**Kick-off: white 96-well flat-bottom assay plate**

Screening laboratories need a single-use plate for tests that give off light. Samples are pipetted in, and a reader measures each well from above. We expect to sell 1,000,000 a year and want a factory cost below 0.25 dollars each.

**It must fit existing machines**
- Footprint 127.76 x 85.48 mm, within 0.25 (ANSI/SLAS 1).
- Overall height 13.59 to 15.11 mm.
- Flange 6.10 mm high, within 0.38, with a ledge of at least 1.27 mm.
- Body above the flange 122.5 to 124.5 by 80.5 to 82.3 mm, for loose lids and grippers.
- 12 by 8 wells at 9 mm pitch, with A1 centred 14.38 mm from the left edge and 11.24 mm from the back edge.
- At least 1 mm clear under the wells.
- Plates stack on their own kind and on any standard plate with a top up to 125.2 x 82.9 mm, and lift off freely. Rims stand at most 0.76 mm above the face that carries the next plate.

**Use**
- Each well holds at least 330 microlitres to the brim; the usual fill is 200. Pipette tips go 9 mm down.
- As much light as possible should reach the detector, and as little as possible the next well.
- Adhesive film must seal every well separately.
- Users must see which way round the plate lies.
- Empty mass at most 50 g.
- It meets water, buffers and dilute ethanol, from -20 to 60 °C.

**Loads**
- A gripper squeezes the middle of the long sides with up to 26 N.
- A nest's spring pushes low on the flange, anywhere along a side, with up to 25 N.
- A hand roller presses film on with 50 N.
- Users spin filled plates (200 microlitres a well) at 1000 x g in a carrier that supports the foot.

The designer's answer:

**What the numbers demand**

1. **The spin governs the structure.** The liquid weighs 96 x 0.2 = 19 g. With about 29 g of plastic in the well block, 48 g at 1000 x g pulls down with about 470 N. The roller's 50 N is a ninth of that. The gripper and the spring act sideways on thin outer walls, so they need their own load path.

2. **Volume sets the wall thickness.** At 6,000 press hours a year, one mould cavity has 21.6 s for each plate. Thick sections would not cool in that time, so I keep the walls to about 1.5 mm or less.

**Material and process**

3. **One injection moulding in medical-grade polystyrene, made white with titanium dioxide.** The pigment reflects light up to the well mouth. Polystyrene shrinks about 0.5%, or 0.6 mm over the length. Polypropylene shrinks about 1.5%, or 1.9 mm. If the shrinkage varies by a fifth either way from shot to shot, that is 0.13 mm against 0.38 mm, and only the first stays within 0.25 mm. Polycarbonate is tougher but costs more, and neither the fluids nor 60 °C calls for it. Thermoformed sheet would thin in 96 deep, close-set cups and could not form the ribs below.

**Ninety-six cups without a solid block**

4. **Separate tubes with pockets between them.** In a solid block, the plastic between diagonal wells would be about 6 mm thick. Even with wells cut to 330 microlitres (9.5 mm deep), filling the pockets adds about 20 g and takes the plate to some 58 g, over the limit. I make 96 tubes with 77 open pockets between them.

5. **The pockets open upward.** Opening them downward would leave a continuous top, on which a stray drop could reach the next well. Upward pockets catch the drop, and their floors give the ejectors somewhere to push. Two white walls and an air gap separate neighbours, except where the webs and the bottom panel join them.

6. **Height is shared out from below.** The plate rests 1.5 mm down over the one beneath, whose rims may stand 0.76 mm above its stacking face. I set the bottom panel's underside at 2.45 mm, which is 0.95 mm above that face. A 1 mm panel and a 14.1 mm overall height leave wells 10.65 mm deep, so a tip 9 mm down stops 1.65 mm above the floor.

7. **Bores taper from 6.9 mm at the mouth to 6.4 mm at the floor.** The volume is π x 10.65 / 12 x (6.9² + 6.9 x 6.4 + 6.4²) = 370 microlitres. The taper also lets the polished pins draw out. The rims are 8.1 mm across, so their walls are 0.6 mm, growing to about 0.9 mm at the floor.

8. **Webs tie the tubes and stop short of the rims.** There are 172 webs, 0.8 mm thick at the top. They end 0.5 mm below the rims, so film touches 96 separate rings in one plane. Tubes, webs and panel together form a deep honeycomb.

**A frame that machines can push**

9. **Flange 1.5 mm thick; side wall, ledge and deck 1.2 mm.** The body is 123.2 x 81 mm at its foot and leans in by 1 degree to release from the mould. A foot 122.8 mm long would have only 0.04 mm in hand at the lip, and a shrinkage spread of 0.12 mm would leave short mouldings at 122.42 mm, under the 122.5 mm limit. One body corner, at H12, is cut by 5.5 mm to show orientation. The flange stays whole, so it locates on all four corners.

10. **Forty ribs cross the channel between frame and well block.** Filling the channel would make a thick, slow-cooling section. The ribs are 0.7 mm thick at the deck, 0.58 of its thickness, to limit sink marks. Every outer well has its rib, and a corner well has two, so they stand 9 mm apart and the longest span is 12.9 mm, at the corners. With ribs at only every second well, a nest's spring beside a corner would put just over 40 MPa into the flange, which leaves polystyrene no margin. The 20 ribs between cost about 1 g of plastic.
   - Gripper: taking the wall as a strip built in at the ribs, 26 x 9 / 8 = 29 N·mm. A strip 6.8 mm high and 1.2 mm thick has a modulus of 1.63 mm³, giving 18 MPa against about 40 for polystyrene.

**Stacking without wedging**

11. **A recess in the flange's foot, 125.4 x 83.1 mm.** The plain inside of the flange, 124.76 x 82.48 mm, would refuse a 125.2 x 82.9 mm top. Thinning the whole flange instead would raise its bending stress by (1.5 / 1.18)², or 1.6 times. So only the lowest 1.5 mm is thinned to 1.2 mm, with a 0.5 mm lead-in.

12. **The ribs are the stops.** Their feet have seats about 3.7 mm long, which stay over the lip of the plate below wherever it lies within the play of 1.2 mm a side, along and across. The lip is 0.5 mm below the rims and 0.7 mm above the deck, so it also holds back drips.

**Feeding the mould**

13. **Gate in the middle of the bottom panel.** The farthest corner is 77 mm away in plan. A gate in the middle of a long edge would lengthen that path to 107 mm and leave its mark on a locating face. A conical seat, 3 mm across and 0.9 mm deep, takes the gate mark. The pocket floor above rises by the same cone, so the panel isn't thinned to 0.1 mm there.

**Making**

- The moving half forms the top: 96 polished pins and 77 pocket blades. The fixed half forms the channel, ribs and recess. Everything draws on one axis, with no slides.
- Draft is 0.5 degrees on tubes, webs and ribs, and 1 degree on the outer walls.
- A stripper pushes the plate off the pins. Then 76 ejectors of 2.5 mm push on every pocket floor but the middle one, so no mark falls in a well or on a rim.
- A 2.5 mm cold sprue is cut back to the seat with a 3 mm drill point. A hot tip would save this step at the price of a dearer tool.
- Bought in: resin, white masterbatch, bags and cases. No bought component goes into the plate.

**Assembly and packing**

1. Mould, strip, eject and trim the sprue.
2. Cool flat; inspect for short fill, flash, pinholes and warp.
3. Blow off dust with ionised air.
4. Stack in tens and bag.

**Check against the brief**

- Footprint: met at 127.76 x 85.48 mm nominal; moulded spread to be tested.
- Height: met, 14.1 mm.
- Flange: met, 6.1 mm high, with a ledge 2.1 mm wide at its narrowest. Only about 1.2 mm of that is flat between the edge rounds, so clamping on the ledge is to be tested.
- Body: met nominally, 123.2 x 81 mm at the foot and 122.94 x 80.74 mm at the lip. The length has 0.44 mm in hand at the top, against a shrinkage spread of 0.12 mm, and the width 0.24 mm against 0.08 mm; moulded parts are to be tested.
- Well positions: met nominally, 9 mm pitch with A1 at 14.38 and 11.24 mm.
- Clearance under the wells: met, 2.45 mm.
- Stacking: met by dimension on its own kind; rims are 0.5 mm above the lip. Over a 125.2 mm top, the recess has 0.15 mm in hand at its seat, against a shrinkage spread of 0.13 mm. That is too close to call met, so the recess must be widened or its moulded size proven. Free lift-off is to be tested.
- Capacity and tip depth: met, 370 microlitres and 10.65 mm.
- Light and crosstalk: to be tested; the webs are the likely leak path.
- Film seal: to be tested; the rings are only 0.6 mm wide.
- Orientation: met by the cut corner. There is no row or column lettering, so users must count wells.
- Mass: met, about 41 g (some 39 cm³ at 1.05 g/cm³).
- Fluids and temperature: met by polystyrene for those listed, as it softens only near 90 °C; ketones, aromatics and chlorinated solvents would attack it.
- Gripper: met by the working above, 18 MPa in the side wall; the two central ribs share the 26 N and see about 3 MPa.
- Nest spring: not shown for a spring that stays on, and to be tested. The same strip sum on the flange gives about 18 MPa between ribs 9 mm apart. The longest span, 12.9 mm at the corners, sees 18 x 12.9 / 9 = 26 MPa with the spring at mid-span, and 31 MPa a third of the way along, against about 40 for polystyrene in a short pull. Under lasting load it can craze well below that, so the flange must be worked out for creep, and thickened if it fails. The sum ignores the ledge's support.
- Roller: one rim taking all 50 N sees 50 / 14.1 = 3.5 MPa, which is met; the bending of the whole plate is to be tested.
- Spin: to be tested. Counting only every second rib, I estimate 21 MPa of tension and 0.5 mm of sag. The ribs and deck carry the whole well block, so I'd rate the plate for this spin at most, and only once the test bears it out.
- Output: not shown; the moulding cycle has to be worked out against the 21.6 s.
- Cost: not costed; resin, press time, trimming and packing have to be priced against 0.25 dollars before release. One piece, polystyrene, open pockets and a mould without slides serve it; trimming the sprue works against it.

One more trade-off: at the deck, the ribs are as thick as the outer well walls they join, about 0.7 mm. All 36 outer bores need checking for sink marks.

design.py (build123d, millimetres) builds the pieces and their assembly, and ends with product, the parts list, where each made piece names the folder of its shop programs. Its other words: bodies: what moves as one, the first standing still; order: each copy with the way it comes from, and how far; yearly: how many are made in a year; spec: the ratings, loads, sizes and flows of such a product.

FILE: design.py
"""96-well flat-bottom assay plate: one moulding in white-pigmented polystyrene, with chimney wells."""

from math import radians, tan

from build123d import *


HEIGHT = 14.1  # to the well rims, ANSI/SLAS 2
WALL = 1.2  # ledge, side wall and deck
DRAFT = 1
CORE_DRAFT = 0.5  # tubes, webs and ribs
# Roots are bevelled where a toolmaker would round them, and tubes meet the webs and deck square
ROOT_BEVEL = 0.25  # tubes and webs on the bottom panel
RIB_BEVEL = 0.15  # ribs on the walls, deck and outer wells

# Flange: ANSI/SLAS 1 footprint, ANSI/SLAS 3 medium height
LENGTH, WIDTH = 127.76, 85.48
CORNER_R = 2.4
FLANGE_H = 6.1
FLANGE_T = 1.5  # bears a gripper or a nest's clip
FLANGE_EDGE_R = 0.6

# Body at its foot: takes a standard loose lid or a gripper
BODY_L, BODY_W = 123.2, 81
BODY_CORNER_R = 1
INNER_CORNER_R = 0.5
CUT_CORNER = 5.5  # at the front right, shows which way round the plate lies
LIP_Z = 13.6
DECK_Z = 12.9
BLEND_R = 0.3

# Wells: ANSI/SLAS 4, A1 at 14.38 from the left edge and 11.24 from the back edge
COLUMNS, ROWS, PITCH = 12, 8, 9
RIM_D = 8.1
MOUTH_D = 6.9
FLOOR_D = 6.4
WELL_DEPTH = 10.65  # 370 microlitres to the brim
FLOOR_R = 0.3
WEB_T = 0.8
WEB_Z = LIP_Z

# Underside
PANEL_T = 1  # floor of the wells and pockets
BLOCK_MARGIN = 0.8  # inner frame wall, beyond the centres of the outer wells
OUTER_TUBE_D = 8.2  # outer wells under the deck
RIB_T = 0.7  # at the deck
GATE_SEAT_D, GATE_SEAT_DEPTH = 3, 0.9  # conical dimple that hides the gate mark

# Stacking recess: takes the top of any ANSI/SLAS 3 plate, up to 125.2 x 82.9, and leaves the flange's foot 1.2 thick
RECESS_L, RECESS_W = 125.4, 83.1
STACK_DEPTH = 1.5  # how far the plate below enters
STACK_LEAD = 0.5  # chamfer round the mouth
STACK_R = 0.2  # round the seat
STACK_SEAT = 4  # length of each rib that stands over the lip of the plate below
STACK_RAMP = 45  # degrees from upright, from the seat up to the bottom panel

FIELD_L, FIELD_W = (COLUMNS - 1) * PITCH, (ROWS - 1) * PITCH
FLOOR_Z = HEIGHT - WELL_DEPTH
PANEL_Z = FLOOR_Z - PANEL_T
CEILING_Z = DECK_Z - WALL
STANDING = (Align.CENTER, Align.CENTER, Align.MIN)
HANGING = (Align.CENTER, Align.CENTER, Align.MAX)


def lean(height, angle=DRAFT):
    """How far a drafted face moves in over a height."""
    return height * tan(radians(angle))


LIP_INSET = lean(LIP_Z - FLANGE_H)


def body_outline(inset, radius):
    """The body's plan with its cut corner, set in from its foot."""
    with BuildSketch() as outline:
        Rectangle(BODY_L, BODY_W)
        chamfer(outline.vertices().group_by(Axis.X)[-1].sort_by(Axis.Y)[0], CUT_CORNER)
        if inset:
            offset(amount=-inset, kind=Kind.INTERSECTION)
        fillet(outline.vertices(), radius)
    return outline.sketch


def hanging_block(length, width, depth):
    """A block under z = 0 that narrows downward: a rib, a pocket or the well block."""
    with BuildPart() as block:
        Box(length, width, depth, align=HANGING)
        draft(block.faces().filter_by(Plane.XY, reverse=True), Plane.XY, -CORE_DRAFT)
    return block.part


def tube(foot_z):
    """The outside of one well tube, from a height up to its rim."""
    height = HEIGHT - foot_z
    with BuildPart() as chimney, Locations((0, 0, foot_z)):
        Cone(RIM_D / 2 + lean(height, CORE_DRAFT), RIM_D / 2, height, align=STANDING)
    return chimney.part


def pocket():
    """The room between four tubes and their webs."""
    with BuildPart() as room:
        with Locations((0, 0, WEB_Z)):
            add(hanging_block(PITCH - WEB_T, PITCH - WEB_T, WEB_Z - FLOOR_Z))
        with GridLocations(PITCH, PITCH, 2, 2):
            add(tube(FLOOR_Z), mode=Mode.SUBTRACT)
        chamfer(room.edges().group_by(Axis.Z)[0], ROOT_BEVEL)
    return room.part


def well_bore():
    """One tapered, flat-bottom well, standing on its floor."""
    with BuildPart() as bore:
        Cone(FLOOR_D / 2, MOUTH_D / 2, WELL_DEPTH, align=STANDING)
        fillet(bore.edges().group_by(Axis.Z)[0], FLOOR_R)
    return bore.part


def gate_dimple(z):
    """The cone by which the bottom panel is dished upward at the gate"""
    with BuildPart() as dimple, Locations((0, 0, z)):
        Cone(GATE_SEAT_D / 2, 0, GATE_SEAT_DEPTH, align=STANDING)
    return dimple.part


def stacking_recess():
    """The step in the flange and ribs that takes the plate below, rests on its lip and clears its rims"""
    corner_r = CORNER_R - (LENGTH - RECESS_L) / 2
    with BuildPart() as recess:
        with BuildSketch():
            RectangleRounded(RECESS_L, RECESS_W, corner_r)
        extrude(amount=STACK_DEPTH, taper=DRAFT)
        fillet(recess.edges().group_by(Axis.Z)[-1], STACK_R)
        with BuildSketch():
            RectangleRounded(RECESS_L + 2 * STACK_LEAD, RECESS_W + 2 * STACK_LEAD, corner_r + STACK_LEAD)
        extrude(amount=2 * STACK_LEAD, taper=45)
        with BuildSketch(Plane.XY.offset(STACK_DEPTH)):
            Rectangle(RECESS_L - 2 * STACK_SEAT, RECESS_W - 2 * STACK_SEAT)
        extrude(amount=PANEL_Z - STACK_DEPTH, taper=STACK_RAMP)
    return recess.part


def ribs():
    """Blades along every column and row of wells"""
    with BuildPart() as grid:
        with GridLocations(PITCH, PITCH, COLUMNS, 1):
            add(hanging_block(RIB_T, WIDTH, CEILING_Z))
        with GridLocations(PITCH, PITCH, 1, ROWS):
            add(hanging_block(LENGTH, RIB_T, CEILING_Z))
    return grid.part


def frame_channel():
    """The ribbed channel between the outer walls and the well block, open downward"""
    ledge_z = FLANGE_H - WALL
    with BuildPart() as room:
        # Inside of the flange and of the side wall
        with BuildSketch():
            RectangleRounded(LENGTH - 2 * FLANGE_T, WIDTH - 2 * FLANGE_T, CORNER_R - FLANGE_T)
        extrude(amount=ledge_z, taper=DRAFT)
        with BuildSketch(Plane.XY.offset(ledge_z)):
            add(body_outline(WALL - lean(WALL), INNER_CORNER_R))
        extrude(amount=CEILING_Z - ledge_z, taper=DRAFT)
        fillet(room.edges().filter_by(Plane.XY).filter_by_position(Axis.Z, STACK_DEPTH, HEIGHT), BLEND_R)

        with Locations((0, 0, CEILING_Z)):
            # Well block, scalloped round the outer wells
            add(hanging_block(FIELD_L + 2 * BLOCK_MARGIN, FIELD_W + 2 * BLOCK_MARGIN, CEILING_Z), mode=Mode.SUBTRACT)
            with GridLocations(PITCH, PITCH, COLUMNS, ROWS):
                Cone(OUTER_TUBE_D / 2 - lean(CEILING_Z, CORE_DRAFT), OUTER_TUBE_D / 2, CEILING_Z,
                     align=HANGING, rotation=(0, 0, 45), mode=Mode.SUBTRACT)

            # Ribs from the flange and side wall to the outer wells
            add(ribs(), mode=Mode.SUBTRACT)
        chamfer([edge for edge in room.edges(Select.NEW) if edge.center().Z > STACK_DEPTH], RIB_BEVEL)
    return room.part


def make_plate():
    with BuildPart() as plate:
        # Flange
        with BuildSketch():
            RectangleRounded(LENGTH, WIDTH, CORNER_R)
        extrude(amount=FLANGE_H, taper=DRAFT)
        fillet(plate.edges().group_by(Axis.Z)[-1], FLANGE_EDGE_R)

        # Body, blended into the flange
        with BuildSketch(Plane.XY.offset(FLANGE_H)):
            add(body_outline(0, BODY_CORNER_R))
        extrude(amount=LIP_Z - FLANGE_H, taper=DRAFT)
        ledge = plate.faces().filter_by(Plane.XY).sort_by(Axis.Z)[1]
        fillet(ledge.inner_wires()[0].edges(), BLEND_R)

        # Deck, sunk inside a rounded lip that keeps drips in
        with BuildSketch(Plane.XY.offset(LIP_Z)):
            add(body_outline(WALL + LIP_INSET, INNER_CORNER_R))
        extrude(amount=DECK_Z - LIP_Z, mode=Mode.SUBTRACT)
        lip_inside = plate.faces().filter_by_position(Axis.Z, DECK_Z + BLEND_R, LIP_Z - BLEND_R)
        draft(lip_inside, Plane.XY.offset(LIP_Z), DRAFT)
        fillet(plate.edges().group_by(Axis.Z)[-1], BLEND_R)
        deck = plate.faces().filter_by(Plane.XY).sort_by(Axis.Z)[-2]
        fillet(deck.edges(), BLEND_R)

        # Underside, with the gate seat in the middle of the bottom panel
        add(frame_channel(), mode=Mode.SUBTRACT)
        add(stacking_recess(), mode=Mode.SUBTRACT)
        add(gate_dimple(PANEL_Z), mode=Mode.SUBTRACT)

        # Chimney wells, tied by a grid of webs; their flat rims take a sealing film
        web_foot = WEB_T + 2 * lean(WEB_Z - DECK_Z, CORE_DRAFT)
        with BuildSketch(Plane.XY.offset(DECK_Z)):
            Rectangle(FIELD_L + web_foot, FIELD_W + web_foot)
        extrude(amount=WEB_Z - DECK_Z, taper=CORE_DRAFT)
        with GridLocations(PITCH, PITCH, COLUMNS, ROWS):
            add(tube(DECK_Z))
            with Locations((0, 0, FLOOR_Z)):
                add(well_bore(), mode=Mode.SUBTRACT)

        # An open pocket between every four wells; the floor of the middle one rises over the gate seat
        with GridLocations(PITCH, PITCH, COLUMNS - 1, ROWS - 1):
            add(pocket(), mode=Mode.SUBTRACT)
        add(gate_dimple(FLOOR_Z))
    return plate.part


if __name__ == "__main__":
    assembly = Compound(children=[
        Location((0, 0, 0)) * make_plate(),  # Plate-1
    ])

GRIP = [0, -BODY_W / 2, (FLANGE_H + DECK_Z) / 2]  # middle of the front side wall
CLIP_AT = [0, -WIDTH / 2, STACK_DEPTH]  # low on the flange, between two ribs
FRONT_LIP = [0, -BODY_W / 2 + LIP_INSET + WALL / 2, LIP_Z]
WELL_A1 = [-FIELD_L / 2, FIELD_W / 2, HEIGHT]
MIDDLE_RIM = [PITCH / 2, (PITCH - MOUTH_D) / 2, HEIGHT]
FILM_EDGE = [(FIELD_L + RIM_D) / 2, -FIELD_W / 2, HEIGHT]  # on the rim of H12
GRAMS = 41

# Forces in newtons
WEIGHT = 0.4  # empty
FILLED_WEIGHT = 0.6  # with the usual 200 microlitres in each well
LID_WEIGHT = 0.2
SQUEEZE = 26  # the most that a plate gripper gives
CLIP = 25  # the most that a nest's spring gives
ROLLER = 50  # a hand that presses film on


def act(name, mate, by, curve, hold="bench"):
    """The hand moves the plate against other ware; curve is travel in mm against force in N."""
    return {"act": name, "mate": mate, "from": curve[0][0], "to": curve[-1][0], "grip": "Plate-1", "at": GRIP,
            "hold": hold, "by": by, "curve": curve, "source": "worked"}


def act_on_plate(name, mate, by, curve, at):
    """The plate is held, and the hand moves other ware that meets it at one place."""
    return {**act(name, mate, by, curve, hold="Plate-1"), "grip": mate, "at": at, "source": "estimated"}


product = {
    "name": "White 96-well flat-bottom assay plate",
    "yearly": 1000000,
    "pieces": {"Plate": {"folder": "plate", "material": "PS medical", "finish": "white plastic"}},
    "bodies": {"plate": ["Plate-1"]},
    "order": [{"put": ["Plate-1"]}],
    "spec": {
        "size": [LENGTH, WIDTH, HEIGHT],
        "grams": GRAMS,
        "mates": [["Plate-1", "SBS plate"], ["Plate-1", "SBS top"], ["Plate-1", "wells 96"]],
        "wetted": ["Plate-1"],
        "meets": ["water", "ethanol"],
        "range_c": [-20, 60],
        "rcf": 1000,  # a spin-down in a plate carrier, with 200 microlitres in each well
        "loads": [
            {"on": "Plate-1", "newtons": SQUEEZE, "way": [0, 1, 0], "at": GRIP},
            {"on": "Plate-1", "newtons": CLIP, "way": [0, 1, 0], "at": CLIP_AT},
            {"on": "Plate-1", "newtons": ROLLER, "way": [0, 0, -1], "at": MIDDLE_RIM},
        ],
        "acts": [
            act("lift off the stack", "SBS plate", ["weight"], [[0, WEIGHT], [STACK_DEPTH, WEIGHT], [20, WEIGHT]],
                hold="stack"),
            act_on_plate("tips into the wells", "tip 200", [], [[0, 0], [9, 0]], WELL_A1),
            act_on_plate("plate lid", "SBS lid", ["weight"], [[0, LID_WEIGHT], [10, LID_WEIGHT]], FRONT_LIP),
            act_on_plate("film pressed on", "sealing film", ["rims"], [[0, 0], [0.1, ROLLER]], MIDDLE_RIM),
            act_on_plate("seal peel", "sealing film", ["adhesive"],
                         [[0, 0], [5, 15], [15, 10], [FIELD_L, 10], [FIELD_L + RIM_D, 0]], FILM_EDGE),
            act("plate grip", "gripper", ["side walls"], [[0, 0], [0.02, SQUEEZE]]),
            act("plate in nest", "SBS nest", ["weight"], [[0, FILLED_WEIGHT], [FLANGE_H, FILLED_WEIGHT]]),  # no spring clip
            act("lift", "bench", ["weight"], [[0, WEIGHT], [50, WEIGHT]]),
        ],
    },
}
